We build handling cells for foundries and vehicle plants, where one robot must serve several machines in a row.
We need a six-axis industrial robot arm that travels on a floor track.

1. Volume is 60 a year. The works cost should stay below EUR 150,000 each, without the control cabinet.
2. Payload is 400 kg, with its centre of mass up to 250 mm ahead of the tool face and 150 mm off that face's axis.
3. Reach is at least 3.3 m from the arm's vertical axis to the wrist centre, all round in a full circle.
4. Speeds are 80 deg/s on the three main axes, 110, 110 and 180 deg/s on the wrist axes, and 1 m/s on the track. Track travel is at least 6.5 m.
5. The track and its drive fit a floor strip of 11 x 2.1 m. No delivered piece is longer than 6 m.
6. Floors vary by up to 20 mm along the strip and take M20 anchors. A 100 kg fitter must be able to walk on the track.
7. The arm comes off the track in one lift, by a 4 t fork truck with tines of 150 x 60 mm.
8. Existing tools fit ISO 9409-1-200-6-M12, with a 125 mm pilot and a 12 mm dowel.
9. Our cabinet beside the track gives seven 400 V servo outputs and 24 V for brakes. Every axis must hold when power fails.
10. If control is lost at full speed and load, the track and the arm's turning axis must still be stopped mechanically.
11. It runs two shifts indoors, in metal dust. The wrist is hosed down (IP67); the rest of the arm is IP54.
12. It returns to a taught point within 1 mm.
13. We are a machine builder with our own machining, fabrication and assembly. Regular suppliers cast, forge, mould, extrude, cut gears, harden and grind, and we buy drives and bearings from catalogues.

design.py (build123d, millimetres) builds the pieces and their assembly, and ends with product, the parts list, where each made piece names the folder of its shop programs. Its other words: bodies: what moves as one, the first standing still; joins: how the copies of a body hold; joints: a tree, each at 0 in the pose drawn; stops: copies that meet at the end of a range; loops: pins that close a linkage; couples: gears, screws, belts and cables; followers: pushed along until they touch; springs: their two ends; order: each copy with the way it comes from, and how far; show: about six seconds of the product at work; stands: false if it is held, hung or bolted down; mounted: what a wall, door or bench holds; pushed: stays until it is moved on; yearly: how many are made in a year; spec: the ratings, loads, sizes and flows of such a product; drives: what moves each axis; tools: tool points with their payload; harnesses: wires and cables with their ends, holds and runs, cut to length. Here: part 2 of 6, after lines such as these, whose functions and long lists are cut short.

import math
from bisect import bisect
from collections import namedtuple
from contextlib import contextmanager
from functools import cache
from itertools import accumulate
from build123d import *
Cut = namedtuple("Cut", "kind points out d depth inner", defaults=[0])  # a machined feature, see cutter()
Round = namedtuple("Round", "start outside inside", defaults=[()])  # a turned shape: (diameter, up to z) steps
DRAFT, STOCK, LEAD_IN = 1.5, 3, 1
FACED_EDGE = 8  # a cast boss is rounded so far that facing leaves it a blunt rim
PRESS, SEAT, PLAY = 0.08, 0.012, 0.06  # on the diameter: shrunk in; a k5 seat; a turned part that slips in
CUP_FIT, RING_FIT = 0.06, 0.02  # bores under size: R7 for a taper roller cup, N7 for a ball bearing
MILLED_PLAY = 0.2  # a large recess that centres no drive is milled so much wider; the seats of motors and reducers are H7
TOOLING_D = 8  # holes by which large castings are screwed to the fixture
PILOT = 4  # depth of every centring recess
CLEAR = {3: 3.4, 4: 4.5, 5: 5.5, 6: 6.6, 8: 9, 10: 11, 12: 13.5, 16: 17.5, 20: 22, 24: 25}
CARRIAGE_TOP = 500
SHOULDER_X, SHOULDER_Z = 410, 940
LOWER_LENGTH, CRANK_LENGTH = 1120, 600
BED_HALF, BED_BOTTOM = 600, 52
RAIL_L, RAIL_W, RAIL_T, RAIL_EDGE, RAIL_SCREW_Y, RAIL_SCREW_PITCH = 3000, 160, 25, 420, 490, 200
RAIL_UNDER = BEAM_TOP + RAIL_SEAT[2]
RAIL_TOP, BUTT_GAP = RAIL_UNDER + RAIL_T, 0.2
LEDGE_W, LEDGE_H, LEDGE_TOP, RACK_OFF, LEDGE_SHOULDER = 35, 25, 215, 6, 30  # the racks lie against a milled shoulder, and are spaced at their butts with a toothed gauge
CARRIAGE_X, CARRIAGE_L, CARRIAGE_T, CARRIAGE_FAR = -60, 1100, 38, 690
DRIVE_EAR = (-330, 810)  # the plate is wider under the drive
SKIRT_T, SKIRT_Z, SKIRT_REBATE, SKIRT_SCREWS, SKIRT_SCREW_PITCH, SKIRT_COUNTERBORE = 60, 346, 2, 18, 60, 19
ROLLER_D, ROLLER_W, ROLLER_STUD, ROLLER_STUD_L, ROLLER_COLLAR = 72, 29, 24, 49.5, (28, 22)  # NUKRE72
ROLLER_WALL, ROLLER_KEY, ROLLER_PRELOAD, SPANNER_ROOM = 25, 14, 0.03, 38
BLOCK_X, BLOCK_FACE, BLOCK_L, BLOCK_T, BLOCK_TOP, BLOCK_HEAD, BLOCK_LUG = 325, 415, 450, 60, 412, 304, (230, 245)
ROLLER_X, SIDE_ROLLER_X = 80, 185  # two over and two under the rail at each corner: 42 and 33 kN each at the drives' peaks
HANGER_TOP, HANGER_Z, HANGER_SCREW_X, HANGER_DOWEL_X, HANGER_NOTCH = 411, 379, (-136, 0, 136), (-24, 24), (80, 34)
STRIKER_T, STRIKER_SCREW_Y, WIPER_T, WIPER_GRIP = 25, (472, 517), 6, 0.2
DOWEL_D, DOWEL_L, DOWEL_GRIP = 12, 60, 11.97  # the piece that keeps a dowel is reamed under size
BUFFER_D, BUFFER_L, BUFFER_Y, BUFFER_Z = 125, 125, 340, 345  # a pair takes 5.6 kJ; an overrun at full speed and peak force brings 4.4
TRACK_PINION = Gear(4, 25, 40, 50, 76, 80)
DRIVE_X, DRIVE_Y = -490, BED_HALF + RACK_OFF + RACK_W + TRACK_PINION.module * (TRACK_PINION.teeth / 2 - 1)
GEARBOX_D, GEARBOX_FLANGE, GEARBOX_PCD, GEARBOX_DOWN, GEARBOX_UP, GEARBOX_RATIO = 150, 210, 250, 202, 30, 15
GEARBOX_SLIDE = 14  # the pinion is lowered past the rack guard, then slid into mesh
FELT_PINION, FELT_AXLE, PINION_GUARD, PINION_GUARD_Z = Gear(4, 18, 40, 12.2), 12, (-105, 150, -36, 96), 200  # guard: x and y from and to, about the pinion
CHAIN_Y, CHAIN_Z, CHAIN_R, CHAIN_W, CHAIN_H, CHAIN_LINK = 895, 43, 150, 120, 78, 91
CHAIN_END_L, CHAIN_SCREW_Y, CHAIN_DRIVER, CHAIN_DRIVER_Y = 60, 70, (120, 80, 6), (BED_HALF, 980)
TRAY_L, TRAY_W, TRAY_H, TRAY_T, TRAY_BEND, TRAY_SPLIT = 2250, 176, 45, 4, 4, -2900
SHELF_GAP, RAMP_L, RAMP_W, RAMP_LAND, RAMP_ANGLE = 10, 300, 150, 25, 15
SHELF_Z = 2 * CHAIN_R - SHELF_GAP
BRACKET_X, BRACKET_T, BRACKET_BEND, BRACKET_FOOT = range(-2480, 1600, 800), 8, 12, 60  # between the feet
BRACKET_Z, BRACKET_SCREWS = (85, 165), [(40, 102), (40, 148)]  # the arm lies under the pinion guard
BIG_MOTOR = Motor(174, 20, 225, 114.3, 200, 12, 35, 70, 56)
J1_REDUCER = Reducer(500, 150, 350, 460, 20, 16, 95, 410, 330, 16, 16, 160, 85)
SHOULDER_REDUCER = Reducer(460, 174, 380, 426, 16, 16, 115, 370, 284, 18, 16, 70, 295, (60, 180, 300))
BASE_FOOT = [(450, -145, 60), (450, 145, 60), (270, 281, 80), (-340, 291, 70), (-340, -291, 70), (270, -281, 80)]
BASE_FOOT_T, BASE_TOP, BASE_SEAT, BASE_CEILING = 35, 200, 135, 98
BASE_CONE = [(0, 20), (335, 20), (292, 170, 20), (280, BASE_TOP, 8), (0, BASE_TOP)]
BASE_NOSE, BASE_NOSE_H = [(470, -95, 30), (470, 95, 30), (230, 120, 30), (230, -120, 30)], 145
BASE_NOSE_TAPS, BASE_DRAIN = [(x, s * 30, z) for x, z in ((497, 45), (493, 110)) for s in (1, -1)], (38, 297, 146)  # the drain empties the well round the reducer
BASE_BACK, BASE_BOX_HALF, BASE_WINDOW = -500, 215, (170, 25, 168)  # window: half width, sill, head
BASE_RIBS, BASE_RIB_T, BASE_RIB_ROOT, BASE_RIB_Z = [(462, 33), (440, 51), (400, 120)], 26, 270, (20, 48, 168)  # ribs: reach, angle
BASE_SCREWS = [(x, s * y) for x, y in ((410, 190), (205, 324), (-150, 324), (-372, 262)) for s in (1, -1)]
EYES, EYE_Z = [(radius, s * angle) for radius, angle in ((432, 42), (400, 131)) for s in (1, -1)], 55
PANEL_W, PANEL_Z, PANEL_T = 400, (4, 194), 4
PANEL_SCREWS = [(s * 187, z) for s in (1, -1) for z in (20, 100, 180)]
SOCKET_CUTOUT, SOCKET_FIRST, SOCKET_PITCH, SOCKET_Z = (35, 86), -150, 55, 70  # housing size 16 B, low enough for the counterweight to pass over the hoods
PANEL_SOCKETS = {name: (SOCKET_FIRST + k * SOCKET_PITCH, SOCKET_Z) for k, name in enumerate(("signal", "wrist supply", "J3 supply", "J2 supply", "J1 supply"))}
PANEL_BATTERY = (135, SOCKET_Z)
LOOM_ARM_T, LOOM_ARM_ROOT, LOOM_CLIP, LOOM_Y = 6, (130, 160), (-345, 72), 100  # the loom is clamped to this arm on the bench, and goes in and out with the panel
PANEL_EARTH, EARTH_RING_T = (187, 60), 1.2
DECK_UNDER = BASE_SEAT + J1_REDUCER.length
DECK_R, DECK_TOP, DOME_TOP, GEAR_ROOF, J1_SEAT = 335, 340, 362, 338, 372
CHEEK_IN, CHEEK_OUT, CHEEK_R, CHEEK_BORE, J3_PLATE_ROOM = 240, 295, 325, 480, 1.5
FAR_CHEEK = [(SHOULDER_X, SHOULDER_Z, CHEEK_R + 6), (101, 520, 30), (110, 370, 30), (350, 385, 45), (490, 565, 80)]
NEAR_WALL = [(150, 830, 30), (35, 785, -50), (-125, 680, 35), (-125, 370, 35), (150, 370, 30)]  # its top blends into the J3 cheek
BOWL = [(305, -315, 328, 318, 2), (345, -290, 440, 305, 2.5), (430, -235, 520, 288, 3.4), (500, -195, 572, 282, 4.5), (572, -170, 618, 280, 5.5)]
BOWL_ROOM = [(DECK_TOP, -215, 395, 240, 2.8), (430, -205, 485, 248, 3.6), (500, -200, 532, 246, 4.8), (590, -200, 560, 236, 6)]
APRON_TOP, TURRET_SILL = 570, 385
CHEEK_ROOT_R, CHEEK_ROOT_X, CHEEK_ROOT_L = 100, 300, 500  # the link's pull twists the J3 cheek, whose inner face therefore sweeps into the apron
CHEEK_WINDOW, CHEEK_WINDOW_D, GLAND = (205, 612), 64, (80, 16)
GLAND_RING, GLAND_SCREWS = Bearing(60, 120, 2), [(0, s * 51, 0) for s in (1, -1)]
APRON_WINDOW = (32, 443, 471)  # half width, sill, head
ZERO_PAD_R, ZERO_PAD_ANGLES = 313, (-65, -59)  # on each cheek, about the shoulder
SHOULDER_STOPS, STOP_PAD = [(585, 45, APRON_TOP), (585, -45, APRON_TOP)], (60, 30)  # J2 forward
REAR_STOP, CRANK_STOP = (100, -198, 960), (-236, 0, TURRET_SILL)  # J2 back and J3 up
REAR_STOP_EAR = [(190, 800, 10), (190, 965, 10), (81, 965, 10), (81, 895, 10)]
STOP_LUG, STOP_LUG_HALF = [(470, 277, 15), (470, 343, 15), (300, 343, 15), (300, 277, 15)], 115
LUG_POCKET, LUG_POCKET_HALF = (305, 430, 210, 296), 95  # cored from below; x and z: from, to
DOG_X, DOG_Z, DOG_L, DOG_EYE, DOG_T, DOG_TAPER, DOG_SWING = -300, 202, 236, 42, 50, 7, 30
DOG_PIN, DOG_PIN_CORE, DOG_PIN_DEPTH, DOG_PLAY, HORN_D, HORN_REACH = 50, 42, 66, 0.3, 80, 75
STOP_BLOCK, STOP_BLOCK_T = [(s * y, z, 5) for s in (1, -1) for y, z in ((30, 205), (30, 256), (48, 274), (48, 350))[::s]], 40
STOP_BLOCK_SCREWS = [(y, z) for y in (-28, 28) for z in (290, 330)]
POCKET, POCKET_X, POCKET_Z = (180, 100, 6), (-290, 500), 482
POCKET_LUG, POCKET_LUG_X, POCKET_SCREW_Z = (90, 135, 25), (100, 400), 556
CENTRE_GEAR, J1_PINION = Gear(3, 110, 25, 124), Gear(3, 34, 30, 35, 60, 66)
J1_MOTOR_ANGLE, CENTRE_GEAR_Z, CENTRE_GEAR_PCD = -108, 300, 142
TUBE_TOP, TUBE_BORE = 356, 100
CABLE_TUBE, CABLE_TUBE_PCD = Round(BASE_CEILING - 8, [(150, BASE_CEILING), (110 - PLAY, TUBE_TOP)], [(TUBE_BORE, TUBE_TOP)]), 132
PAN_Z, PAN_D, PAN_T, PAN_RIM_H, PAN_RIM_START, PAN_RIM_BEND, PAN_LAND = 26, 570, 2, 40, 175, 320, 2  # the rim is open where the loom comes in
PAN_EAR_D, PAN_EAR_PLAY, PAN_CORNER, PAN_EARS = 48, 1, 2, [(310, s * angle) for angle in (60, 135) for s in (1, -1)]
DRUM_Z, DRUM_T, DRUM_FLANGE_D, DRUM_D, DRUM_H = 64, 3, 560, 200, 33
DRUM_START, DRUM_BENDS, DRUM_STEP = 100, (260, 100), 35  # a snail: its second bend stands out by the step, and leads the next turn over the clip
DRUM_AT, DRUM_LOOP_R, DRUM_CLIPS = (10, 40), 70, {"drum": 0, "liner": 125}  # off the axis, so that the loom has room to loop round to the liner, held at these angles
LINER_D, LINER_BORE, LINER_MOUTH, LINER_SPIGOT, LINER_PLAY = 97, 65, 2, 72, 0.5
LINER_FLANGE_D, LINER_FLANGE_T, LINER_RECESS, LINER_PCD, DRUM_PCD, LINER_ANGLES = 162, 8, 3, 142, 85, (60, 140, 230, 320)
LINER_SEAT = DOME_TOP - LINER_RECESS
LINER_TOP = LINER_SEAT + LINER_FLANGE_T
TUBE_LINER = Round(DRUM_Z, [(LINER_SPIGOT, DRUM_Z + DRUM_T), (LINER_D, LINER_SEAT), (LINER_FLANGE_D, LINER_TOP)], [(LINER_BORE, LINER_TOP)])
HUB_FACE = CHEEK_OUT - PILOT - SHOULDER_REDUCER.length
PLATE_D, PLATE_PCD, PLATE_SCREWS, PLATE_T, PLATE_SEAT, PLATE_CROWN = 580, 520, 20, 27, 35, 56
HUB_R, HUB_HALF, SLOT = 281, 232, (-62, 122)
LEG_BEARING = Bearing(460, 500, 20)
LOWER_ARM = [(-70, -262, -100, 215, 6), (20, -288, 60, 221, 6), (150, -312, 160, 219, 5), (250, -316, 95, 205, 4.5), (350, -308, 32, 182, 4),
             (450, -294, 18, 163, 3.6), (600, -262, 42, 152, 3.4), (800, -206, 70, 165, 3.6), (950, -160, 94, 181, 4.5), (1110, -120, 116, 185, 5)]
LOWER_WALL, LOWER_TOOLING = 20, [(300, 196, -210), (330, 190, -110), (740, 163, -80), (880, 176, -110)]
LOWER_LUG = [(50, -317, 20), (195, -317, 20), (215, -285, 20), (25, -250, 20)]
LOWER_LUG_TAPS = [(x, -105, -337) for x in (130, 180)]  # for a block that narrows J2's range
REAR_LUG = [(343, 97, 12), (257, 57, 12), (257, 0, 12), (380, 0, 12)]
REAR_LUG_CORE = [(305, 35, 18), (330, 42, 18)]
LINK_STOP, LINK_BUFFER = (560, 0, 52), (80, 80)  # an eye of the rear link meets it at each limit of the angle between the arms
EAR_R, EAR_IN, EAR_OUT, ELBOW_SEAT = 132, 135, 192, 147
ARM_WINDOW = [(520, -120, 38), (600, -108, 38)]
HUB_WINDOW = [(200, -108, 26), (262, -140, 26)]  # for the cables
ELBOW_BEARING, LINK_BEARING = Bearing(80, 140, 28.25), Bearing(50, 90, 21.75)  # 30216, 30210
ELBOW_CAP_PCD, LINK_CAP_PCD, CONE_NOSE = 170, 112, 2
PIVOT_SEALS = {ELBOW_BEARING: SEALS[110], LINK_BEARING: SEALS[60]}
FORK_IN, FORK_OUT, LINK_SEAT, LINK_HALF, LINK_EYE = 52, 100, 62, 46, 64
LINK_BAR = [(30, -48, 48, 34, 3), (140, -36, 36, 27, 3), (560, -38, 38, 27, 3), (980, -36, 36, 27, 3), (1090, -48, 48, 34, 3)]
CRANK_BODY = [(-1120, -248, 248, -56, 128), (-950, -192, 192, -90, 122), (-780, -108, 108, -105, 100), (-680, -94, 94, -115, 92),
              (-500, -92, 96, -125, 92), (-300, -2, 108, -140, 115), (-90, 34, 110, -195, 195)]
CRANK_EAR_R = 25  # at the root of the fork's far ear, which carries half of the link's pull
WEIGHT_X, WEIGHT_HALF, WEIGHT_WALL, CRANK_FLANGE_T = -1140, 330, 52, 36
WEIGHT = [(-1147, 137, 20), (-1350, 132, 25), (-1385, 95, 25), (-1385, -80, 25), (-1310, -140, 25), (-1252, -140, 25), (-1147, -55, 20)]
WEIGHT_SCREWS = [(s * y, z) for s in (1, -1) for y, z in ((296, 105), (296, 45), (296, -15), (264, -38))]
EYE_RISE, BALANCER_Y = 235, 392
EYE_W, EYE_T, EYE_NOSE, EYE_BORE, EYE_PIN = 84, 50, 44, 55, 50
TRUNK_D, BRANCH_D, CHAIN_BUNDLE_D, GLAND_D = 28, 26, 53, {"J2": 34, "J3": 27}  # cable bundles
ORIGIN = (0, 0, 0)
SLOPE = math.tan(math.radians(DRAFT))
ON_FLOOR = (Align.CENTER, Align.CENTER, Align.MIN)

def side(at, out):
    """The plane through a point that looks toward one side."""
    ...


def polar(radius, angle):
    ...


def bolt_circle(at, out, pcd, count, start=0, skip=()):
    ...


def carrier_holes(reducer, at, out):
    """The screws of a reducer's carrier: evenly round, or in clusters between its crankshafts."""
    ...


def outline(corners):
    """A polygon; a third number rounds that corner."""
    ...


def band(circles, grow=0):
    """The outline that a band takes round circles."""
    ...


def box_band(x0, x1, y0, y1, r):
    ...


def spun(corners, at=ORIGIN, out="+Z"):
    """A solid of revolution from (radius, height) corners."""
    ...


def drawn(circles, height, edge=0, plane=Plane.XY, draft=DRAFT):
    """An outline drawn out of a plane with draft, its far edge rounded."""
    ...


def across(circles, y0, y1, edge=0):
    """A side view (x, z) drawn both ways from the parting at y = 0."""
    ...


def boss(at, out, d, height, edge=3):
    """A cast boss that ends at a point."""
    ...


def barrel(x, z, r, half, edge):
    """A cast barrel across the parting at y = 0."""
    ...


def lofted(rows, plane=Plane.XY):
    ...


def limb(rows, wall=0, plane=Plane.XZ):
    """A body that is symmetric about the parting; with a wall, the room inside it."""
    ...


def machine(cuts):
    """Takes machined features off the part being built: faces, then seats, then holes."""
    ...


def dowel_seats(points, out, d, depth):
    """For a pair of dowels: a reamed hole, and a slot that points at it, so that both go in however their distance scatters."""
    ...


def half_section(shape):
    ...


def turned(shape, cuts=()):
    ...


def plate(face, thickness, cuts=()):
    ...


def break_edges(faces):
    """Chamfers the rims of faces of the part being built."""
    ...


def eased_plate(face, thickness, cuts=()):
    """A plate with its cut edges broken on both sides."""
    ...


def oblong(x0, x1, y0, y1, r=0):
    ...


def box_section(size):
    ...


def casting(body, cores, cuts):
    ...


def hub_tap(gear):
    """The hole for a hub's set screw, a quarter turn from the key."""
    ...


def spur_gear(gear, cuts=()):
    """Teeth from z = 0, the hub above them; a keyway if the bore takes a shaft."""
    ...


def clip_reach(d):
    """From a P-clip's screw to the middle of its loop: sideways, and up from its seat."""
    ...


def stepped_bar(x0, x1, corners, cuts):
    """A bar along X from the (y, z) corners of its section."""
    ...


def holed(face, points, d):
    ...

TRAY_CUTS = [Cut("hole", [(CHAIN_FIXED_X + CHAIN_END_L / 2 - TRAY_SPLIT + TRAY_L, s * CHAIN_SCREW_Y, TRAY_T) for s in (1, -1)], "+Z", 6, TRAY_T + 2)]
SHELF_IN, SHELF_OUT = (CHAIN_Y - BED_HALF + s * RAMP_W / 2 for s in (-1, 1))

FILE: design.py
BRACKET = [(BRACKET_T + BRACKET_BEND, z) for z in BRACKET_Z[::-1]] + [(SHELF_IN + 70, BRACKET_Z[0], 30), (SHELF_OUT, SHELF_Z), (SHELF_IN, SHELF_Z), (SHELF_IN, BRACKET_Z[1], 20)]
BRACKET_CUTS = [Cut("hole", [(x, BRACKET_T, z) for x, z in BRACKET_SCREWS], "+Y", CLEAR[10], BRACKET_T + 2)]


def channel(length, width, height, cuts):
    """Sheet bent to a U along X."""
    out, inside = width / 2, width / 2 - TRAY_T
    return stepped_bar(0, length, [(-out, height), (-out, 0, TRAY_BEND + TRAY_T), (out, 0, TRAY_BEND + TRAY_T), (out, height),
                                   (inside, height), (inside, TRAY_T, TRAY_BEND), (-inside, TRAY_T, TRAY_BEND), (-inside, height)], cuts)


def trough(cuts):
    """A tray's channel, the edges of its rims broken."""
    with BuildPart() as tray:
        add(channel(TRAY_L, TRAY_W, TRAY_H, cuts))
        break_edges(tray.faces().group_by(Axis.Z)[-1])
    return tray.part


@cache
def make_chain_tray():
    return trough(TRAY_CUTS)


def ramp_side(root):
    tip, across_sheet = Vector(-RAMP_LAND, 0) - Vector(polar(RAMP_L, RAMP_ANGLE)), Vector(polar(TRAY_T, 90 + RAMP_ANGLE))
    knee = RAMP_LAND + TRAY_T * math.tan(math.radians(RAMP_ANGLE / 2))
    return outline([(root, 0), (root, TRAY_T), (-knee, TRAY_T, TRAY_BEND + TRAY_T), tuple(tip + across_sheet)[:2], tuple(tip)[:2], (-RAMP_LAND, 0, TRAY_BEND)])


@cache
def make_run_on_tray():
    """Its floor goes on as a ramp, which lifts the sagging chain onto the shelf."""
    with BuildPart() as tray:
        add(trough([]))
        add(eased_plate(Plane.XZ.offset(-RAMP_W / 2) * ramp_side(1), RAMP_W))
    return tray.part


@cache
def make_shelf_bracket():
    t, bent = BRACKET_T, BRACKET_T + BRACKET_BEND
    foot = outline([(0, bent + 1), (0, 0, bent), (BRACKET_FOOT, 0), (BRACKET_FOOT, t), (t, t, BRACKET_BEND), (t, bent + 1)])
    with BuildPart() as bracket:
        extrude(Plane.YZ * outline(BRACKET), t)
        extrude(Plane.XY.offset(BRACKET_Z[0]) * foot, BRACKET_Z[1] - BRACKET_Z[0])
        machine(BRACKET_CUTS)
    return bracket.part


# ================================================================ carriage
CARRIAGE_UNDER = CARRIAGE_TOP - CARRIAGE_T
GEARBOX_SCREWS = bolt_circle((DRIVE_X, DRIVE_Y, CARRIAGE_T), "+Z", GEARBOX_PCD, 4, 45)
SKIRT_IN, SKIRT_TOP = BED_HALF - SKIRT_T, CARRIAGE_UNDER + SKIRT_REBATE
SKIRT_HOLES = Cut("hole", [((k - (SKIRT_SCREWS - 1) / 2) * SKIRT_SCREW_PITCH, SKIRT_IN + SKIRT_T / 2, SKIRT_Z + SKIRT_COUNTERBORE) for k in range(SKIRT_SCREWS)],
                  "-Z", CLEAR[16], SKIRT_TOP - SKIRT_Z - SKIRT_COUNTERBORE + 1)
CARRIAGE_CUTS = [Cut("tap", [(y, -x, CARRIAGE_T) for x, y in BASE_SCREWS], "+Z", 20, CARRIAGE_T + 6), Cut("tap", GEARBOX_SCREWS, "+Z", 16, CARRIAGE_T + 5),
                 *[Cut("plane", [(CARRIAGE_X, s * (SKIRT_IN + SKIRT_T / 2 + 2), SKIRT_REBATE)], "-Z", (CARRIAGE_L + 50, SKIRT_T + 4), SKIRT_REBATE, 20) for s in (1, -1)],
                 Cut("tap", [(CARRIAGE_X + x, s * y, SKIRT_REBATE) for s in (1, -1) for x, y, _ in SKIRT_HOLES.points], "-Z", 16, 24)]
HANGER_CUTS = [*[Cut("plane", [(s * BLOCK_X + t * ROLLER_X, BLOCK_FACE + HANGER_NOTCH[1], HANGER_Z)], "-Y", (HANGER_NOTCH[0], HANGER_TOP - SKIRT_Z + 44), HANGER_NOTCH[1] + 2, 20)
                 for s in (1, -1) for t in (1, -1)],
               Cut("tap", [(s * BLOCK_X + x, BLOCK_FACE, HANGER_Z) for s in (1, -1) for x in HANGER_SCREW_X], "-Y", 20, 45),
               Cut("ream", [(s * BLOCK_X + x, BLOCK_FACE, HANGER_Z) for s in (1, -1) for x in HANGER_DOWEL_X], "-Y", DOWEL_GRIP, DOWEL_L - ROLLER_WALL + 2),
               Cut("face", SKIRT_HOLES.points, "-Z", 26, SKIRT_COUNTERBORE), SKIRT_HOLES,
               *[Cut("tap", [(s * CARRIAGE_L / 2, y, HANGER_Z) for y in STRIKER_SCREW_Y], out, 16, 30) for out, s in (("+X", 1), ("-X", -1))]]
ROLLER_R, BLOCK_STEP = (ROLLER_D - ROLLER_PRELOAD) / 2, RAIL_TOP + 3
# A roller block lies with its face toward the rail on z = 0 and the bed's height as its y. Its side roller goes in the ledge at its outer end, where a spanner reaches the nut.
ROLLER_SEATS = [(s * ROLLER_X, z) for z in (RAIL_TOP + ROLLER_R, RAIL_UNDER - ROLLER_R) for s in (1, -1)]
SIDE_ROLLER_IN = BLOCK_FACE - RAIL_EDGE + ROLLER_R
BLOCK_LEDGE = BLOCK_STEP + ROLLER_WALL
BLOCK = [(s * x, z, r) for s in (1, -1) for x, z, r in ((BLOCK_LUG[0] / 2, BLOCK_LUG[1], 8), (BLOCK_LUG[0] / 2, BLOCK_STEP, 12), (BLOCK_L / 2, BLOCK_STEP, 2),
                                                        (BLOCK_L / 2, BLOCK_LEDGE, 2), (BLOCK_HEAD / 2, BLOCK_LEDGE, 11), (BLOCK_HEAD / 2, BLOCK_TOP, 3))[::s]]
BLOCK_HOLES = Cut("hole", [(x, HANGER_Z, BLOCK_T) for x in HANGER_SCREW_X], "+Z", CLEAR[20], BLOCK_T + 1)
ROLLER_NUTS = [(x, y, ROLLER_WALL) for x, y in ROLLER_SEATS]
BLOCK_CUTS = [Cut("plane", [(0, (BLOCK_LUG[1] + BLOCK_TOP) / 2, ROLLER_WALL)], "+Z", (2 * (ROLLER_X + SPANNER_ROOM), BLOCK_TOP - BLOCK_LUG[1] + 90), BLOCK_T - ROLLER_WALL, 40),
              BLOCK_HOLES, *dowel_seats([(x, HANGER_Z, ROLLER_WALL) for x in HANGER_DOWEL_X], "+Z", DOWEL_D, ROLLER_WALL + 2),
              Cut("bore", ROLLER_NUTS, "+Z", ROLLER_COLLAR[0], ROLLER_WALL + 1),
              Cut("bore", [(s * SIDE_ROLLER_X, BLOCK_LEDGE, SIDE_ROLLER_IN) for s in (1, -1)], "+Y", ROLLER_COLLAR[0], ROLLER_WALL + 1)]
# The buffer's striker and the rail's wiper lie with the bed's y and z as their x and y.
STRIKER = [(BUFFER_Y - 65, BUFFER_Z - 65, 10), (BLOCK_FACE, BUFFER_Z - 65, 5), (BLOCK_FACE, SKIRT_Z, 3), (SKIRT_IN, SKIRT_Z, 5), (SKIRT_IN, BLOCK_TOP, 5), (BUFFER_Y - 65, BLOCK_TOP, 10)]
WIPER, WIPER_SCREWS = (405, 456, 298, 372), [(416, 360), (445, 360)]
STRIKER_CUTS = [Cut("hole", [(y, HANGER_Z, STRIKER_T) for y in STRIKER_SCREW_Y], "+Z", CLEAR[16], STRIKER_T + 2), Cut("tap", [(*p, STRIKER_T) for p in WIPER_SCREWS], "+Z", 6, STRIKER_T + 3)]
FELT_X = FELT_PINION.module * (FELT_PINION.teeth + TRACK_PINION.teeth) / 2
OILER_TAPS = [Cut("tap", [(PINION_GUARD[1] - TRAY_T - FELT_X, y, FELT_PINION.face + 11) for y in (-10, 10)], "+X", 6, 15)]
GUARD_SIZE = (CARRIAGE_UNDER - PINION_GUARD_Z, PINION_GUARD[1] - PINION_GUARD[0], PINION_GUARD[3] - PINION_GUARD[2])
GUARD_CUTS = [Cut("hole", [(LEDGE_TOP + z - PINION_GUARD_Z, -GUARD_SIZE[1] / 2, PINION_GUARD[3] - y) for _, y, z in OILER_TAPS[0].points], "-Y", CLEAR[6], TRAY_T + 2)]
DRIVER_CUTS = [Cut("tap", [(CHAIN_Y - CHAIN_DRIVER_Y[0] + s * CHAIN_SCREW_Y, 0, -CHAIN_DRIVER[1] / 2) for s in (1, -1)], "-Z", 6, CHAIN_DRIVER[2] + 2)]


def carriage_face():
    (x, y), left, right = DRIVE_EAR, CARRIAGE_X - CARRIAGE_L / 2, CARRIAGE_X + CARRIAGE_L / 2
    edge = outline([(left, -BED_HALF), (right, -BED_HALF), (right, CARRIAGE_FAR, 5), (x + y - CARRIAGE_FAR, CARRIAGE_FAR, 30), (x, y, 30), (left, y, 5)])
    return (edge - band([(DRIVE_X, DRIVE_Y + dy, GEARBOX_D / 2 + 2) for dy in (0, GEARBOX_SLIDE)])).face()


@cache
def make_carriage_plate():
    return eased_plate(carriage_face(), CARRIAGE_T, CARRIAGE_CUTS)


@cache
def make_roller_hanger():
    corners = [(BLOCK_FACE, SKIRT_Z), (BED_HALF, SKIRT_Z), (BED_HALF, SKIRT_TOP), (SKIRT_IN, SKIRT_TOP), (SKIRT_IN, HANGER_TOP), (BLOCK_FACE, HANGER_TOP)]
    return stepped_bar(-CARRIAGE_L / 2, CARRIAGE_L / 2, corners, HANGER_CUTS)


@cache
def make_roller_block():
    return plate(outline(BLOCK), BLOCK_T, BLOCK_CUTS)


@cache
def make_buffer_striker():
    return plate(outline(STRIKER), STRIKER_T, STRIKER_CUTS)


def wiper_face():
    """It closes round the three faces that the rollers run on."""
    (y0, y1, z0, z1), edge, low, high = WIPER, RAIL_EDGE + WIPER_GRIP, RAIL_UNDER + WIPER_GRIP, RAIL_TOP - WIPER_GRIP
    return holed(outline([(y0, z0, 4), (y1, z0, 4), (y1, low), (edge, low), (edge, high), (y1, high), (y1, z1, 4), (y0, z1, 4)]), WIPER_SCREWS, CLEAR[6])


@cache
def make_rail_wiper():
    return plate(wiper_face(), WIPER_T)


@cache
def make_pinion_guard():
    return channel(*GUARD_SIZE, GUARD_CUTS)


@cache
def make_track_pinion():
    return spur_gear(TRACK_PINION)


@cache
def make_chain_driver():
    return eased_plate(box_section(CHAIN_DRIVER), CHAIN_DRIVER_Y[1] - CHAIN_DRIVER_Y[0], DRIVER_CUTS)


# ================================================================ base and turret
HORN = Vector(HORN_REACH, DOG_EYE + HORN_D / 2).rotate(Axis.Z, DOG_SWING - DOG_TAPER)
BASE_FOOT_HOLES = Cut("hole", [(x, y, BASE_FOOT_T - STOCK) for x, y in BASE_SCREWS], "+Z", CLEAR[20], BASE_FOOT_T + 2)
BASE_CARRIER_HOLES = Cut("hole", bolt_circle((0, 0, BASE_CEILING), "-Z", J1_REDUCER.carrier_pcd, J1_REDUCER.carrier_count), "-Z", CLEAR[16], 48)
PAN_SCREWS = [(*polar(*ear), PAN_Z) for ear in PAN_EARS]
BASE_CUTS = [
    Cut("plane", [(0, 0, 0)], "-Z", (1100, 728), STOCK, 240),
    Cut("recess", [(x, y, 0) for x, y, _ in PAN_SCREWS], "-Z", PAN_EAR_D, PAN_Z),
    Cut("tap", PAN_SCREWS, "-Z", 6, 12),
    Cut("face", [(0, 0, BASE_CEILING)], "-Z", 380, STOCK, 100),
    Cut("bore", [(0, 0, BASE_CEILING)], "-Z", 110 + MILLED_PLAY / 2, 45, 100),
    BASE_CARRIER_HOLES,
    Cut("tap", bolt_circle((0, 0, BASE_CEILING), "-Z", CABLE_TUBE_PCD, 4, 45), "-Z", 6, 14),
    Cut("face", [(0, 0, BASE_SEAT + PILOT)], "+Z", 506, STOCK, 100),
    Cut("seat", [(0, 0, BASE_SEAT + PILOT)], "+Z", J1_REDUCER.carrier, PILOT, 100),
    Cut("face", BASE_FOOT_HOLES.points, "+Z", 36, STOCK),
    BASE_FOOT_HOLES,
    Cut("face", [(*polar(*eye), EYE_Z) for eye in EYES], "+Z", 62, STOCK),
    Cut("tap", [(*polar(*eye), EYE_Z) for eye in EYES], "+Z", 24, 62),
    Cut("face", [(DOG_X, 0, DOG_Z)], "+Z", 2 * DOG_EYE + 6, STOCK),
    Cut("bore", [(DOG_X, 0, DOG_Z)], "+Z", DOG_PIN, DOG_PIN_DEPTH, DOG_PIN_CORE),
    Cut("tap", BASE_NOSE_TAPS, "+X", 8, 28),
    Cut("tap", [BASE_DRAIN], "+Y", 8, 12), Cut("hole", [BASE_DRAIN], "+Y", 6, 50),
    Cut("plane", [(BASE_BACK, 0, 100)], "-X", (480, 260), 9, 80),
    Cut("tap", [(BASE_BACK, -PANEL_EARTH[0], PANEL_EARTH[1])], "-X", 8, 18),
    Cut("tap", [(BASE_BACK, y, z) for y, z in PANEL_SCREWS], "-X", 6, 14)]


def base_rib(reach):
    with BuildPart() as rib:
        loft([Plane.XY.offset(z) * oblong(BASE_RIB_ROOT, x, -t / 2, t / 2, 5)
              for z, x, t in zip(BASE_RIB_Z, (reach, reach - 1, BASE_RIB_ROOT + 20), (BASE_RIB_T, BASE_RIB_T - 2, BASE_RIB_T - 10))], ruled=True)
    return rib.part


@cache
def base_body():
    parting = Plane.XY.offset(-STOCK)
    with BuildPart() as base:
        add(drawn(BASE_FOOT, BASE_FOOT_T + STOCK, 6, parting, 3))
        add(spun(BASE_CONE))
        add(drawn(BASE_NOSE, BASE_NOSE_H, 12, draft=4))
        add(drawn(box_band(BASE_BACK - 5.5, -200, -BASE_BOX_HALF, BASE_BOX_HALF, 12), BASE_TOP + STOCK - 1, 5, parting, 1.1))
        add([Rot(0, 0, s * angle) * base_rib(reach) for reach, angle in BASE_RIBS for s in (1, -1)])
        add([boss((*polar(*eye), EYE_Z + STOCK), "+Z", 56, 30) for eye in EYES])
        add(boss((DOG_X, 0, DOG_Z + STOCK), "+Z", 2 * DOG_EYE - 8, 12, 2))
        add([spun([(0, -8), (HORN_D / 2 + 8 * SLOPE, -8), (HORN_D / 2 - DOG_T * SLOPE, DOG_T, 4), (0, DOG_T)], (DOG_X - HORN.X, s * HORN.Y, DOG_Z)) for s in (1, -1)])
    return base.part


@cache
def base_cores():
    half, sill, head = BASE_WINDOW
    with BuildPart() as tunnel:
        extrude(Plane.XZ * oblong(BASE_BACK - 20, -180, sill, head), half, both=True)
        add(spun([(0, 88), (255, 88), (292, 100, 10), (292, BASE_TOP), (0, BASE_TOP)]), mode=Mode.SUBTRACT)
        add(boss((DOG_X, 0, DOG_Z - DOG_PIN_DEPTH - 18), "-Z", 2 * DOG_PIN, DOG_PIN_DEPTH, 10), mode=Mode.SUBTRACT)
    with BuildPart() as room:
        add(spun([(0, -50), (288, -50), (292, -STOCK), (298, 45, 20), (283, BASE_CEILING - STOCK, 25), (50, BASE_CEILING - STOCK), (50, BASE_SEAT + PILOT + STOCK),
                  (255, BASE_SEAT + PILOT + STOCK), (257, BASE_TOP), (254, BASE_TOP + 40), (0, BASE_TOP + 40)]))
        add(tunnel.part)
        add([drawn([(x, y, r - 24) for x, y, r in BASE_NOSE], height, 0, Plane.XY.offset(-STOCK), 2) for height in (BASE_NOSE_H - 26, -40)])
        add(drawn(box_band(BASE_BACK - 70, BASE_BACK - 2, -half - 12, half + 12, 8), head + 10, 0, Plane.XY.offset(-STOCK)))
    return [room.part, Solid.make_cylinder(DOG_PIN_CORE / 2, DOG_PIN_DEPTH + 50, side((DOG_X, 0, DOG_Z - DOG_PIN_DEPTH + STOCK), "+Z"))]


@cache
def make_base():
    return casting(base_body(), base_cores(), BASE_CUTS)


def panel_fixings(y, z):
    return [(y + dy, z + dz) for dy in (-16, 16) for dz in (-51.5, 51.5)]


PANEL_CUTS = [Cut("tap", [(*p, PANEL_T) for at in (*PANEL_SOCKETS.values(), PANEL_BATTERY) for p in panel_fixings(*at)], "+Z", 4, PANEL_T + 2)]


def panel_face():
    with BuildSketch() as sketch:
        add(oblong(-PANEL_W / 2, PANEL_W / 2, *PANEL_Z, 6))
        with Locations(*PANEL_SOCKETS.values(), PANEL_BATTERY):
            RectangleRounded(*SOCKET_CUTOUT, 3, mode=Mode.SUBTRACT)
        with Locations(*PANEL_SCREWS):
            Circle(CLEAR[6] / 2, mode=Mode.SUBTRACT)
        with Locations(PANEL_EARTH):
            Circle(CLEAR[8] / 2, mode=Mode.SUBTRACT)
    return sketch.face()


@cache
def make_connector_panel():
    return eased_plate(panel_face(), PANEL_T, PANEL_CUTS)


LOOM_ARM = [(BASE_BACK, LOOM_ARM_ROOT[0]), (LOOM_CLIP[0] + 12, LOOM_CLIP[1] - 14, 4), (LOOM_CLIP[0] + 12, LOOM_CLIP[1] + 10, 4), (BASE_BACK, LOOM_ARM_ROOT[1])]
LOOM_ARM_CUTS = [Cut("tap", [(*LOOM_CLIP, LOOM_ARM_T)], "+Z", 6, LOOM_ARM_T + 2)]


@cache
def make_loom_arm():
    return plate(outline(LOOM_ARM), LOOM_ARM_T, LOOM_ARM_CUTS)


CABLE_TUBE_CUTS = [Cut("sink", bolt_circle((0, 0, CABLE_TUBE.start), "-Z", CABLE_TUBE_PCD, 4, 45), "-Z", 6, 10)]


@cache
def make_cable_tube():
    return turned(CABLE_TUBE, CABLE_TUBE_CUTS)


def liner_screws(pcd, z):
    return [(*polar(pcd / 2, angle), z) for angle in LINER_ANGLES]


LINER_CUTS = [Cut("hole", liner_screws(LINER_PCD, LINER_TOP), "+Z", CLEAR[6], LINER_FLANGE_T + 2), Cut("tap", liner_screws(DRUM_PCD, DRUM_Z + DRUM_T), "-Z", 6, 16)]


@cache
def make_tube_liner():
    with BuildPart() as liner:
        revolve(half_section(TUBE_LINER._replace(inside=())), Axis.Z)
        Hole(LINER_BORE / 2, 2 * TUBE_TOP)
        fillet(liner.edges().filter_by(GeomType.CIRCLE).group_by(SortBy.RADIUS)[0], LINER_MOUTH)
        machine(LINER_CUTS)
    return liner.part


DRUM_LOOP = Vector(DRUM_AT) + (0, (DRUM_D + TRUNK_D) / 2 - DRUM_LOOP_R)  # the first clip holds the loom on the drum's rim, the second off the pan
DRUM_STUDS = {hold: tuple(DRUM_LOOP + polar(DRUM_LOOP_R - clip_reach(TRUNK_D)[0], 90 - angle))[:2] for hold, angle in DRUM_CLIPS.items()}
DRUM_FLANGE_CUTS = [Cut("hole", [(*p, DRUM_T) for p in DRUM_STUDS.values()], "+Z", 6, DRUM_T + 2)]

def drum_flange_face():
    return holed(holed(Circle(DRUM_FLANGE_D / 2).face(), [(0, 0)], LINER_SPIGOT + LINER_PLAY), liner_screws(DRUM_PCD, 0), CLEAR[6])


@cache
def make_drum_flange():
    return plate(drum_flange_face(), DRUM_T, DRUM_FLANGE_CUTS)


def rolled_strip(bore, thickness, height, bends, flat):
    """An open ring that begins on +X, with a flat between its bends."""
    middle = (bore + thickness) / 2
    with BuildPart() as strip:
        with BuildSketch():
            with BuildLine():
                arc = CenterArc((0, 0), middle, 0, bends[0])
                for angle in bends[1:]:
                    line = PolarLine(arc @ 1, flat, direction=arc % 1)
                    arc = JernArc(line @ 1, line % 1, middle, angle)
            trace(line_width=thickness)
        extrude(amount=height, dir=(0, 0, 1))
    return strip.part


DRUM_STRIP, PAN_STRIP = (DRUM_D - 2 * DRUM_T, DRUM_T, DRUM_H, DRUM_BENDS, DRUM_STEP), (PAN_D, PAN_T, PAN_RIM_H, (PAN_RIM_BEND,), 0)


@cache
def make_loom_drum():
    return rolled_strip(*DRUM_STRIP)


def pan_face():
    """The floor with its ears, which join it in round corners."""
    ears = [p[:2] for p in PAN_SCREWS]
    with BuildSketch() as sketch:
        Circle(PAN_D / 2 + PAN_T + PAN_LAND + PAN_CORNER)
        with Locations(ears):
            Circle((PAN_EAR_D - PAN_EAR_PLAY) / 2 + PAN_CORNER)
        offset(amount=-PAN_CORNER)
    return holed(sketch.face(), ears, CLEAR[6])


@cache
def make_loom_pan():
    return plate(pan_face(), PAN_T)


@cache
def make_pan_rim():
    return rolled_strip(*PAN_STRIP)


J1_MOTOR_AT = polar(CENTRE_GEAR.module * (CENTRE_GEAR.teeth + J1_PINION.teeth) / 2, J1_MOTOR_ANGLE)
J1_CASE_SCREWS = [p for p in bolt_circle((0, 0, DECK_UNDER), "-Z", J1_REDUCER.pcd, J1_REDUCER.count) if math.dist(p[:2], J1_MOTOR_AT) > 80]
MAST_Y, MAST_T, MAST_BEND, MAST_FOOT = -clip_reach(TRUNK_D)[1], 8, 12, (80, 150, 60)  # cable bracket; foot: x from, to, width
MAST_SCREWS = [(x, MAST_Y - 42, DOME_TOP) for x in (95, 135)]
STOP_BLOCK_X = STOP_LUG[0][0] + STOP_LUG[0][2] - 5
J1_PORTS = [(-120, 90, DOME_TOP), (110, 102, DOME_TOP)]  # for grease: in, out
CHEEKS = (("+Y", 1), ("-Y", -1))


def shoulder(y):
    return SHOULDER_X, y, SHOULDER_Z


def plate_screws(at, out):
    """The shoulder plate's outer bolt circle, which leaves out the balancer stud's place at the top."""
    return sorted(bolt_circle(at, out, PLATE_PCD, PLATE_SCREWS), key=lambda p: round(p[1 if out == "+Z" else 2]))[:-1]


def cheek_gland(s):
    return CHEEK_WINDOW[0], s * (CHEEK_OUT - 5), CHEEK_WINDOW[1]


def pocket_screws(y):
    return [(x + dx, y, POCKET_SCREW_Z) for x in POCKET_LUG_X for dx in (-22, 22)]


LINER_RECESS_CUT = Cut("bore", [(0, 0, DOME_TOP)], "+Z", LINER_FLANGE_D + LINER_PLAY, LINER_RECESS, 116)
TURRET_CUTS = [
    Cut("face", [(0, 0, DECK_UNDER)], "-Z", 520, STOCK, 330),
    Cut("seat", [(0, 0, DECK_UNDER)], "-Z", J1_REDUCER.pilot, 8, 340),
    Cut("face", [(0, 0, GEAR_ROOF)], "-Z", 180, STOCK, 100),
    Cut("bore", [(0, 0, GEAR_ROOF)], "-Z", 130, 12, 116),
    Cut("tap", J1_CASE_SCREWS, "-Z", 16, 30),
    Cut("face", [(*J1_MOTOR_AT, J1_SEAT)], "+Z", 236, STOCK, 100),
    Cut("seat", [(*J1_MOTOR_AT, J1_SEAT)], "+Z", BIG_MOTOR.pilot, 38, 104),
    Cut("tap", bolt_circle((*J1_MOTOR_AT, J1_SEAT), "+Z", BIG_MOTOR.pcd, 4, 45), "+Z", 12, 24),
    LINER_RECESS_CUT,
    Cut("tap", liner_screws(LINER_PCD, LINER_SEAT), "+Z", 6, 11),
    Cut("tap", MAST_SCREWS, "+Z", 8, 15),
    Cut("tap", J1_PORTS, "+Z", 6, 30),
    Cut("tap", [*SHOULDER_STOPS, REAR_STOP, CRANK_STOP], "+Z", 10, 24),
    Cut("plane", [(STOP_BLOCK_X + 20, 0, STOP_BLOCK[3][1] + 2)], "-Z", (40, 124), 92, 20),
    Cut("tap", [(STOP_BLOCK_X, y, z) for y, z in STOP_BLOCK_SCREWS], "+X", 20, 35),
    *[cut for out, s in CHEEKS for cut in (
        Cut("face", [shoulder(s * CHEEK_OUT)], out, 600, STOCK, 470),
        Cut("bore", [shoulder(s * CHEEK_OUT)], out, CHEEK_BORE + J3_PLATE_ROOM * (s > 0), 12, 472),
        Cut("face", [(x, s * CHEEK_OUT, POCKET_SCREW_Z - 10) for x in POCKET_LUG_X], out, 106, STOCK),
        Cut("bore", [cheek_gland(s)], out, *GLAND, 56),
        Cut("tap", [tuple(side(cheek_gland(s), out).from_local_coords(p)) for p in GLAND_SCREWS], out, 6, 12),
        Cut("tap", plate_screws(shoulder(s * CHEEK_OUT), out) + pocket_screws(s * CHEEK_OUT), out, 16, 32))]]
UPRIGHT = Plane(ORIGIN, x_dir=(0, 0, 1), z_dir=(0, 1, 0))


@cache
def turret_body():
    lean = SLOPE * DECK_R
    with BuildPart() as turret:
        add(limb(BOWL, plane=UPRIGHT))
        add(spun([(0, DECK_UNDER - STOCK), (252, DECK_UNDER - STOCK), (256, DECK_UNDER + 3), (DECK_R, DECK_UNDER + lean, 6), (DECK_R, 320, 6), (0, 320 + lean)]))
        add(across(FAR_CHEEK, 5 - CHEEK_OUT, CHEEK_OUT - 5, 18))
        add(across(NEAR_WALL, 0, CHEEK_OUT - 7, 16))
        add(spun([(0, 310), (100, 310), (117, 335), (117, J1_SEAT + STOCK), (0, J1_SEAT + STOCK)], (*J1_MOTOR_AT, 0)))
        add(across(STOP_LUG, -STOP_LUG_HALF, STOP_LUG_HALF, 8))
        add(across(REAR_STOP_EAR, 9 - CHEEK_OUT, 0))
        for out, s in CHEEKS:
            add(boss(shoulder(s * (CHEEK_OUT + STOCK)), out, PLATE_D + 12, 20, FACED_EDGE))
            add([boss((x, s * (CHEEK_OUT + STOCK), POCKET_SCREW_Z - 10), out, 96, 30, FACED_EDGE) for x in POCKET_LUG_X])
            add(Pos(shoulder(s * (CHEEK_OUT - 15))) * drawn([(*polar(ZERO_PAD_R, angle), 9) for angle in ZERO_PAD_ANGLES], -s * 18, 2, Plane.XZ))
    return turret.part


@cache
def turret_cores():
    gap = [(770, APRON_TOP + 20, 20), (770, 1300, 20), (-330, 1300, 20), (-330, TURRET_SILL + 20, 20), (20, TURRET_SILL + 20, 20), (90, APRON_TOP - 20, -20)]
    root = [(0, APRON_TOP), (CHEEK_IN, APRON_TOP, CHEEK_ROOT_R), (CHEEK_IN, SHOULDER_Z), (CHEEK_OUT, SHOULDER_Z), (CHEEK_OUT, TURRET_SILL), (0, TURRET_SILL)]
    with BuildPart() as floor:
        add(limb(BOWL_ROOM, plane=UPRIGHT))
        extrude(floor.faces().sort_by(Axis.Z)[-1], CHEEK_ROOT_R)
        add(spun([(0, DECK_TOP - 5), (212, DECK_TOP - 5), (190, DOME_TOP, 10), (0, DOME_TOP)]), mode=Mode.SUBTRACT)
        add(spun([(0, 320), (116, 320), (116, J1_SEAT + STOCK), (0, J1_SEAT + STOCK)], (*J1_MOTOR_AT, 0)), mode=Mode.SUBTRACT)
    with BuildPart() as room:
        extrude(Plane.XZ * band(gap), CHEEK_IN, both=True)
        x, y, z = REAR_STOP
        extrude(Plane.YZ * outline([(-CHEEK_IN, z), (-CHEEK_IN, z - 90), (y + 33, z - 35), (y + 33, z)]), x + 28, mode=Mode.SUBTRACT)
        extrude(Plane.YZ.offset(CHEEK_ROOT_X) * outline(root), CHEEK_ROOT_L, mode=Mode.SUBTRACT)
        add(floor.part)
        half, sill, head = APRON_WINDOW
        add(across(box_band(450, 600, sill, head, 13.5), -half, half, 12))
        extrude(Plane.XZ * band(box_band(-230, 66, J1_SEAT + STOCK, 640, 12)), 350)
        add([barrel(*at, d / 2 + 5, CHEEK_OUT + 30, 3) for at, d in ((CHEEK_WINDOW, CHEEK_WINDOW_D), ((SHOULDER_X, SHOULDER_Z), CHEEK_BORE - 2))])
        add(spun([(0, DECK_UNDER - 50), (171, DECK_UNDER - 50), (171, GEAR_ROOF - STOCK, 5), (58, GEAR_ROOF - STOCK), (58, 400), (0, 400)]))
        add(spun([(0, 296), (60, 296), (60, 336), (54, 336), (54, 400), (0, 400)], (*J1_MOTOR_AT, 0)))
    return [room.part, across(box_band(*LUG_POCKET, 10), -LUG_POCKET_HALF, LUG_POCKET_HALF, 6)]


@cache
def make_turret():
    return casting(turret_body(), turret_cores(), TURRET_CUTS)


def gland_ring_face():
    return holed(holed(Circle(GLAND_RING.d / 2).face(), [(0, 0)], GLAND_RING.bore), GLAND_SCREWS, CLEAR[6])


@cache
def make_gland_ring():
    return plate(gland_ring_face(), GLAND_RING.width)


STOP_BLOCK_CUTS = [Cut("hole", [(*p, STOP_BLOCK_T) for p in STOP_BLOCK_SCREWS], "+Z", 21, STOP_BLOCK_T + 2)]
DOG_CUTS = [Cut("bore", [(0, 0, DOG_T)], "+Z", DOG_PIN + DOG_PLAY, DOG_T + 0.5)]
STOP_PIN = Round(-DOG_PIN_DEPTH, [(DOG_PIN + PRESS, DOG_T + DOG_PLAY), (64, DOG_T + 6)])


@cache
def make_stop_block():
    return plate(outline(STOP_BLOCK), STOP_BLOCK_T, STOP_BLOCK_CUTS)


def dog_face():
    """It tapers as its bending moment does, so that it yields along its length."""
    corner, (cos, sin) = 5, polar(1, DOG_TAPER)
    tip = (DOG_EYE - corner - (DOG_L - corner) * sin) / cos
    return band([(0, 0, DOG_EYE), *[(DOG_L - corner, s * tip, corner) for s in (-1, 1)]])


@cache
def make_stop_dog():
    return plate(dog_face(), DOG_T, DOG_CUTS)


@cache
def make_stop_pin():
    return turned(STOP_PIN)


CENTRE_GEAR_CUTS = [Cut("hole", bolt_circle((0, 0, CENTRE_GEAR.face), "+Z", CENTRE_GEAR_PCD, 8), "+Z", CLEAR[8], CENTRE_GEAR.face + 2)]


@cache
def make_centre_gear():
    return spur_gear(CENTRE_GEAR, CENTRE_GEAR_CUTS)


@cache
def make_j1_pinion():
    return spur_gear(J1_PINION, [hub_tap(J1_PINION)])


MAST = [(MAST_FOOT[0], DOME_TOP + MAST_T + MAST_BEND), (MAST_FOOT[1], DOME_TOP + MAST_T + MAST_BEND), (MAST_FOOT[1], 470, 10), (254, 686, 10), (226, 708, 10),
        (94, 485, 10), (12, 485, 6), (12, 450, 6), (MAST_FOOT[0], 415, 10)]
MAST_CLIPS = [(clip_reach(TRUNK_D)[0], MAST_Y, 470), (228, MAST_Y, 689)]  # the first holds the loom on the J1 axis
MAST_TIE, MAST_SLOPE = (150, MAST_Y - MAST_T - 8, 555), 64  # keeps the wrist's strand under the crank's swing
MAST_CUTS = [Cut("tap", MAST_CLIPS, "+Y", 6, MAST_T + 3)]


@cache
def make_cable_bracket():
    x0, x1, width = MAST_FOOT
    top = DOME_TOP + MAST_T + MAST_BEND
    foot = outline([(MAST_Y, top + 1), (MAST_Y - MAST_T, top + 1), (MAST_Y - MAST_T, DOME_TOP + MAST_T, MAST_BEND), (MAST_Y - width, DOME_TOP + MAST_T),
                    (MAST_Y - width, DOME_TOP), (MAST_Y, DOME_TOP, MAST_T + MAST_BEND)])
    with BuildPart() as bracket:
        extrude(Plane.XZ.offset(-MAST_Y) * outline(MAST), MAST_T)
        extrude(Plane.YZ.offset(x0) * foot, x1 - x0)
        machine([*MAST_CUTS, Cut("hole", MAST_SCREWS, "-Z", CLEAR[8], MAST_T)])
    return bracket.part


@cache
def make_fork_pocket():
    return eased_plate(box_section(POCKET), POCKET_X[1] - POCKET_X[0])


POCKET_LUG_CUTS = [Cut("hole", [(x, 0, POCKET_LUG[2]) for x in (-22, 22)], "+Z", CLEAR[16], POCKET_LUG[2] + 2)]
POCKET_LUG_TOP = 25


@cache
def make_pocket_lug():
    width, height, thickness = POCKET_LUG
    return plate(oblong(-width / 2, width / 2, POCKET_LUG_TOP - height, POCKET_LUG_TOP), thickness, POCKET_LUG_CUTS)


# ================================================================ shoulder, lower arm, crank and link
STUD_SEAT = BALANCER_Y - EYE_T / 2 - 7 - CHEEK_OUT
PLATE_PORTS = [(0, s * 106, PLATE_SEAT) for s in (-1, 1)]
LOCK_HOLE = [(0, -SHOULDER_REDUCER.pcd / 2, PLATE_T)]  # plugged; a locking screw goes through it into a counterbore of the reducer's case, with J2 and J3 at multiples of 22.5 degrees
PLATE_RIM_HOLES = Cut("hole", plate_screws((0, 0, PLATE_T), "+Z"), "+Z", CLEAR[16], PLATE_T + 14)
PLATE_CARRIER_HOLES = Cut("hole", carrier_holes(SHOULDER_REDUCER, (0, 0, PLATE_SEAT), "+Z"), "+Z", CLEAR[16], PLATE_SEAT + 14)
PLATE_CUTS = [
    Cut("face", [(0, 0, -2 * PILOT)], "-Z", 500, STOCK, 100),
    Cut("spigot", [ORIGIN], "-Z", 650, 2 * PILOT, CHEEK_BORE - 1.5 * MILLED_PLAY),
    Cut("seat", [(0, 0, -2 * PILOT)], "-Z", SHOULDER_REDUCER.carrier, PILOT, 100),
    Cut("recess", [(0, 0, -PILOT)], "-Z", 230, 3, 100),
    Cut("face", [(0, 0, PLATE_SEAT)], "+Z", 316, STOCK, 100),
    Cut("seat", [(0, 0, PLATE_SEAT)], "+Z", BIG_MOTOR.pilot, PLATE_SEAT + PILOT + 1, 104),
    Cut("face", PLATE_RIM_HOLES.points, "+Z", 30, STOCK),
    Cut("face", [(0, EYE_RISE, STUD_SEAT)], "+Z", 100, STOCK),
    Cut("bore", [(0, EYE_RISE, STUD_SEAT)], "+Z", EYE_PIN, 52),
    Cut("tap", bolt_circle((0, 0, PLATE_SEAT), "+Z", BIG_MOTOR.pcd, 4, 45), "+Z", 12, 24),
    Cut("tap", PLATE_PORTS, "+Z", 6, 42),
    Cut("face", LOCK_HOLE, "+Z", 36, PLATE_CROWN - PLATE_T + 1),
    Cut("tap", LOCK_HOLE, "+Z", 24, PLATE_T + 14),
    PLATE_RIM_HOLES, PLATE_CARRIER_HOLES]


@cache
def shoulder_plate_body():
    back, seat = -2 * PILOT - STOCK, PLATE_SEAT + STOCK
    with BuildPart() as disc:
        add(spun([(53, back), (243, back), (244, -STOCK), (PLATE_D / 2, -STOCK), (PLATE_D / 2 - 2, PLATE_T + STOCK, 6), (214, PLATE_T + STOCK, 8),
                  (204, PLATE_CROWN, 10), (166, PLATE_CROWN, 4), (162, seat, 3), (54, seat), (52, -STOCK)]))
        add(boss((0, EYE_RISE, STUD_SEAT + STOCK), "+Z", 88, 45))
    return disc.part


@cache
def make_shoulder_plate():
    return casting(shoulder_plate_body(), [], PLATE_CUTS)


EYE_END = BALANCER_Y + EYE_T / 2 + 0.25
STUD = Round(-50, [(EYE_PIN + PRESS, 0), (70, 6.75), (EYE_PIN - PLAY, EYE_END - CHEEK_OUT - STUD_SEAT)])
STUD_CUTS = [Cut("tap", [(0, 0, STUD.outside[-1][1])], "+Z", 16, 30)]


@cache
def make_balancer_stud():
    return turned(STUD, STUD_CUTS)


def pivot_cuts(x, z, face, seat, bearing, pad, pcd, count, inner):
    """A fork's two ears: faced, bored for taper rollers and their inner seals, tapped for the caps."""
    return [cut for out, s in CHEEKS for at in [(x, s * face, z)] for cut in (
        Cut("face", [at], out, pad, STOCK, inner), Cut("bore", [at], out, bearing.d - CUP_FIT, face - seat, inner), Cut("tap", bolt_circle(at, out, pcd, count), out, 8, 18),
        Cut("recess", [(x, s * seat, z)], out, PIVOT_SEALS[bearing].d, PIVOT_SEALS[bearing].width + 3, inner))]


SLOT_GUIDES, ARM_CLIP = [(72, SLOT[0], -72), (150, SLOT[0], -116)], (800, -EAR_OUT, -95)
LOWER_ARM_CUTS = [
    Cut("face", [(0, -HUB_FACE, 0)], "-Y", 470, STOCK, 356),
    Cut("seat", [(0, -HUB_FACE, 0)], "-Y", SHOULDER_REDUCER.pilot, PILOT + 1, 356),
    Cut("tap", bolt_circle((0, -HUB_FACE, 0), "-Y", SHOULDER_REDUCER.pcd, SHOULDER_REDUCER.count), "-Y", 16, 60),
    Cut("bore", [(0, HUB_HALF, 0)], "+Y", LEG_BEARING.d + MILLED_PLAY, LEG_BEARING.width + 5, 470),
    Cut("tap", SLOT_GUIDES, "+Y", 6, 14),
    Cut("tap", [LINK_STOP], "+Z", 12, 40),
    Cut("tap", LOWER_LUG_TAPS, "-Z", 10, 20),
    Cut("face", [ARM_CLIP], "-Y", 70, STOCK),
    Cut("tap", [ARM_CLIP], "-Y", 6, 14),
    *[Cut("hole", [(x, s * y, z) for x, y, z in LOWER_TOOLING], out, TOOLING_D, 45) for out, s in CHEEKS],
    *pivot_cuts(LOWER_LENGTH, 0, EAR_OUT, ELBOW_SEAT, ELBOW_BEARING, 270, ELBOW_CAP_PCD, 6, 116)]


@cache
def lower_arm_body():
    with BuildPart() as arm:
        add(limb(LOWER_ARM))
        add(barrel(0, 0, HUB_R, HUB_HALF, 10))
        add(barrel(LOWER_LENGTH, 0, EAR_R, EAR_OUT + STOCK, 14))
        add(across(LOWER_LUG, -130, 85, 10))
        add(across(REAR_LUG, 4 - HUB_HALF, 0))
        add(across(box_band(LINK_STOP[0] - 44, LINK_STOP[0] + 44, 10, LINK_STOP[2] + 10, 5), -44, 44))
        add(boss((ARM_CLIP[0], ARM_CLIP[1] - STOCK, ARM_CLIP[2]), "-Y", 56, 42))
    return arm.part


@cache
def lower_arm_cores():
    slot = [(-190, -255, 20), (0, 30, -20), (234, -76, 20), (320, -30, 20), (400, 40, 20), (400, 310, 20), (-320, 310, 20), (-320, -120, 20)]
    fork = [(975, -210, 30), (1270, -210, 30), (1270, 170, 30), (560, 170, 30), (590, 100, 40), (935, -95, -40)]
    with BuildPart() as room:
        add(limb([(60, -300, 100, 220, 5), *LOWER_ARM[2:7], (720, -230, 12, 158, 3.8), (925, -167, -46, 172, 5)], LOWER_WALL))
        add(across([(70, -310, 8), (100, -314, 8), (170, -290, 8), (50, -250, 8)], -108, 62))
        add(barrel(0, 0, HUB_R - 12, HUB_HALF, 10), mode=Mode.SUBTRACT)
        add(across(slot, *SLOT))
        add(spun([(0, SLOT[0]), (246, SLOT[0]), (246, SLOT[1]), (238, SLOT[1]), (238, HUB_HALF), (235, HUB_HALF + 40), (0, HUB_HALF + 40)], out="+Y"))
        add([across(ARM_WINDOW, -210, 0), across(HUB_WINDOW, SLOT[0], 0), across(REAR_LUG_CORE, -260, 0)])
    with BuildPart() as ears:
        add(across(fork, -EAR_IN, EAR_IN, 12))
        with Locations(LINK_STOP):
            Box(110, 110, 70, align=ON_FLOOR)
        add(barrel(LOWER_LENGTH, 0, 65, EAR_OUT + 40, 3))
    cup = spun([(0, HUB_FACE - 16), (180, HUB_FACE - 16, 5), (183, HUB_FACE + STOCK), (238, HUB_FACE + STOCK), (241, HUB_HALF), (238, HUB_HALF + 40), (0, HUB_HALF + 40)], out="-Y")
    return [room.part, ears.part, cup]


@cache
def make_lower_arm():
    return casting(lower_arm_body(), lower_arm_cores(), LOWER_ARM_CUTS)


CRANK_CUTS = [
    Cut("face", [(0, HUB_FACE, 0)], "+Y", 490, 5, 336),
    Cut("seat", [(0, HUB_FACE, 0)], "+Y", SHOULDER_REDUCER.pilot, PILOT + 1, 336),
    Cut("tap", bolt_circle((0, HUB_FACE, 0), "+Y", SHOULDER_REDUCER.pcd, SHOULDER_REDUCER.count), "+Y", 16, 30),
    *pivot_cuts(-CRANK_LENGTH, 0, FORK_OUT, LINK_SEAT, LINK_BEARING, 150, LINK_CAP_PCD, 4, 74),
    Cut("plane", [(WEIGHT_X, 0, 40)], "-X", (720, 260), 7, 80),
    Cut("hole", [(WEIGHT_X, y, z) for y, z in WEIGHT_SCREWS], "-X", CLEAR[20], CRANK_FLANGE_T + 2)]


@cache
def crank_body():
    flange = box_band(WEIGHT_X - 6, WEIGHT_X + CRANK_FLANGE_T, -325, 325, 8)
    with BuildPart() as crank:
        add(lofted([(*row, 6) for row in CRANK_BODY]))
        add(spun([(0, 22), (150, 28, 20), (185, 62, 10), (236, 66, 6), (236, HUB_FACE + 2), (0, HUB_FACE + 8)], out="+Y"))
        extrude(Plane.XY.offset(-62) * band(flange), 197)
        add(spun([(0, -FORK_OUT - STOCK), (72, -FORK_OUT - 1), (76, 0), (72, FORK_OUT + 1), (0, FORK_OUT + STOCK)], (-CRANK_LENGTH, 0, 0), "+Y"))
    return crank.part


@cache
def crank_cores():
    channel = outline([(-1190, 20), (-900, -20, 200), (-660, -78, 80), (-520, -78, 80), (-330, 20, 100), (-150, 105, 20), (-140, 240), (-1190, 240)])
    with BuildSketch() as relief:
        add(channel & oblong(-445, -130, -100, 240))
        fillet(relief.vertices().sort_by(Axis.Y)[0], CRANK_EAR_R)
    with BuildPart() as room:
        add(lofted([(-1190, -205, 205, -24, 96, 5), (-1090, -205, 205, -28, 96, 5), (-950, -158, 158, -56, 90, 5), (-790, -72, 72, -66, 66, 5)]))
        add(lofted([(-530, -58, 62, -92, 60, 5), (-420, -30, 72, -100, 70, 5), (-295, 28, 80, -112, 85, 5)]))
        add(across(box_band(-268, -135, -118, 110, 25), -FORK_IN, 58, 8))
        extrude(Plane.XZ * relief.face(), 110)
        extrude(Plane.XZ * channel, FORK_IN, both=True)
        add(spun([(0, -150), (38, -150), (38, 150), (0, 150)], (-CRANK_LENGTH, 0, 0), "+Y"))
    dish = spun([(0, 66), (140, 70, 20), (172, HUB_FACE), (172, HUB_FACE + 60), (0, HUB_FACE + 60)], out="+Y")
    return [room.part, dish]


@cache
def make_crank():
    return casting(crank_body(), crank_cores(), CRANK_CUTS)


WEIGHT_CUTS = [Cut("plane", [(WEIGHT_X, 0, 40)], "+X", (740, 320), STOCK, 80), Cut("tap", [(WEIGHT_X, y, z) for y, z in WEIGHT_SCREWS], "+X", 20, 42)]


@cache
def counterweight_body():
    with BuildPart() as weight:
        add(across(WEIGHT, -WEIGHT_HALF, WEIGHT_HALF, 10))
        split(bisect_by=Plane.YZ.offset(WEIGHT_X + STOCK), keep=Keep.BOTTOM)
    return weight.part


@cache
def counterweight_cores():
    room = [(-1210, 80, 20), (-1330, 80, 20), (-1330, -60, 20), (-1295, -92, 20), (-1268, -92, 20), (-1210, -35, 20)]
    with BuildPart() as core:
        add(across(room, WEIGHT_WALL - WEIGHT_HALF + 8, WEIGHT_HALF - WEIGHT_WALL - 8, 10))
        add(across(box_band(-1290, -1090, 70, 200, 15), -FORK_IN - 4, FORK_IN + 4))  # the link dips into this mouth
    return [core.part]


@cache
def make_counterweight():
    return casting(counterweight_body(), counterweight_cores(), WEIGHT_CUTS)


LINK_ENDS = (0, LOWER_LENGTH)
LINK_CUTS = [*[Cut("face", [(x, s * LINK_HALF, 0) for x in LINK_ENDS], out, 136, STOCK) for out, s in CHEEKS],
             Cut("bore", [(x, LINK_HALF, 0) for x in LINK_ENDS], "+Y", LINK_BEARING.bore, 2 * LINK_HALF + 1, 40)]


@cache
def link_body():
    with BuildPart() as link:
        add(limb(LINK_BAR))
        add([barrel(x, 0, LINK_EYE, LINK_HALF + STOCK, 8) for x in LINK_ENDS])
    return link.part


def link_cores():
    return [barrel(x, 0, 22, LINK_HALF + 30, 2) for x in LINK_ENDS]


@cache
def make_rear_link():
    return casting(link_body(), link_cores(), LINK_CUTS)


def mirrored_pin(steps):
    """A pin that is the same both ways, from its (diameter, out to) steps."""
    back = [(d, -start) for (d, _), (_, start) in zip(steps[:0:-1], steps[-2::-1])]
    return Round(-steps[-1][1], back + steps)
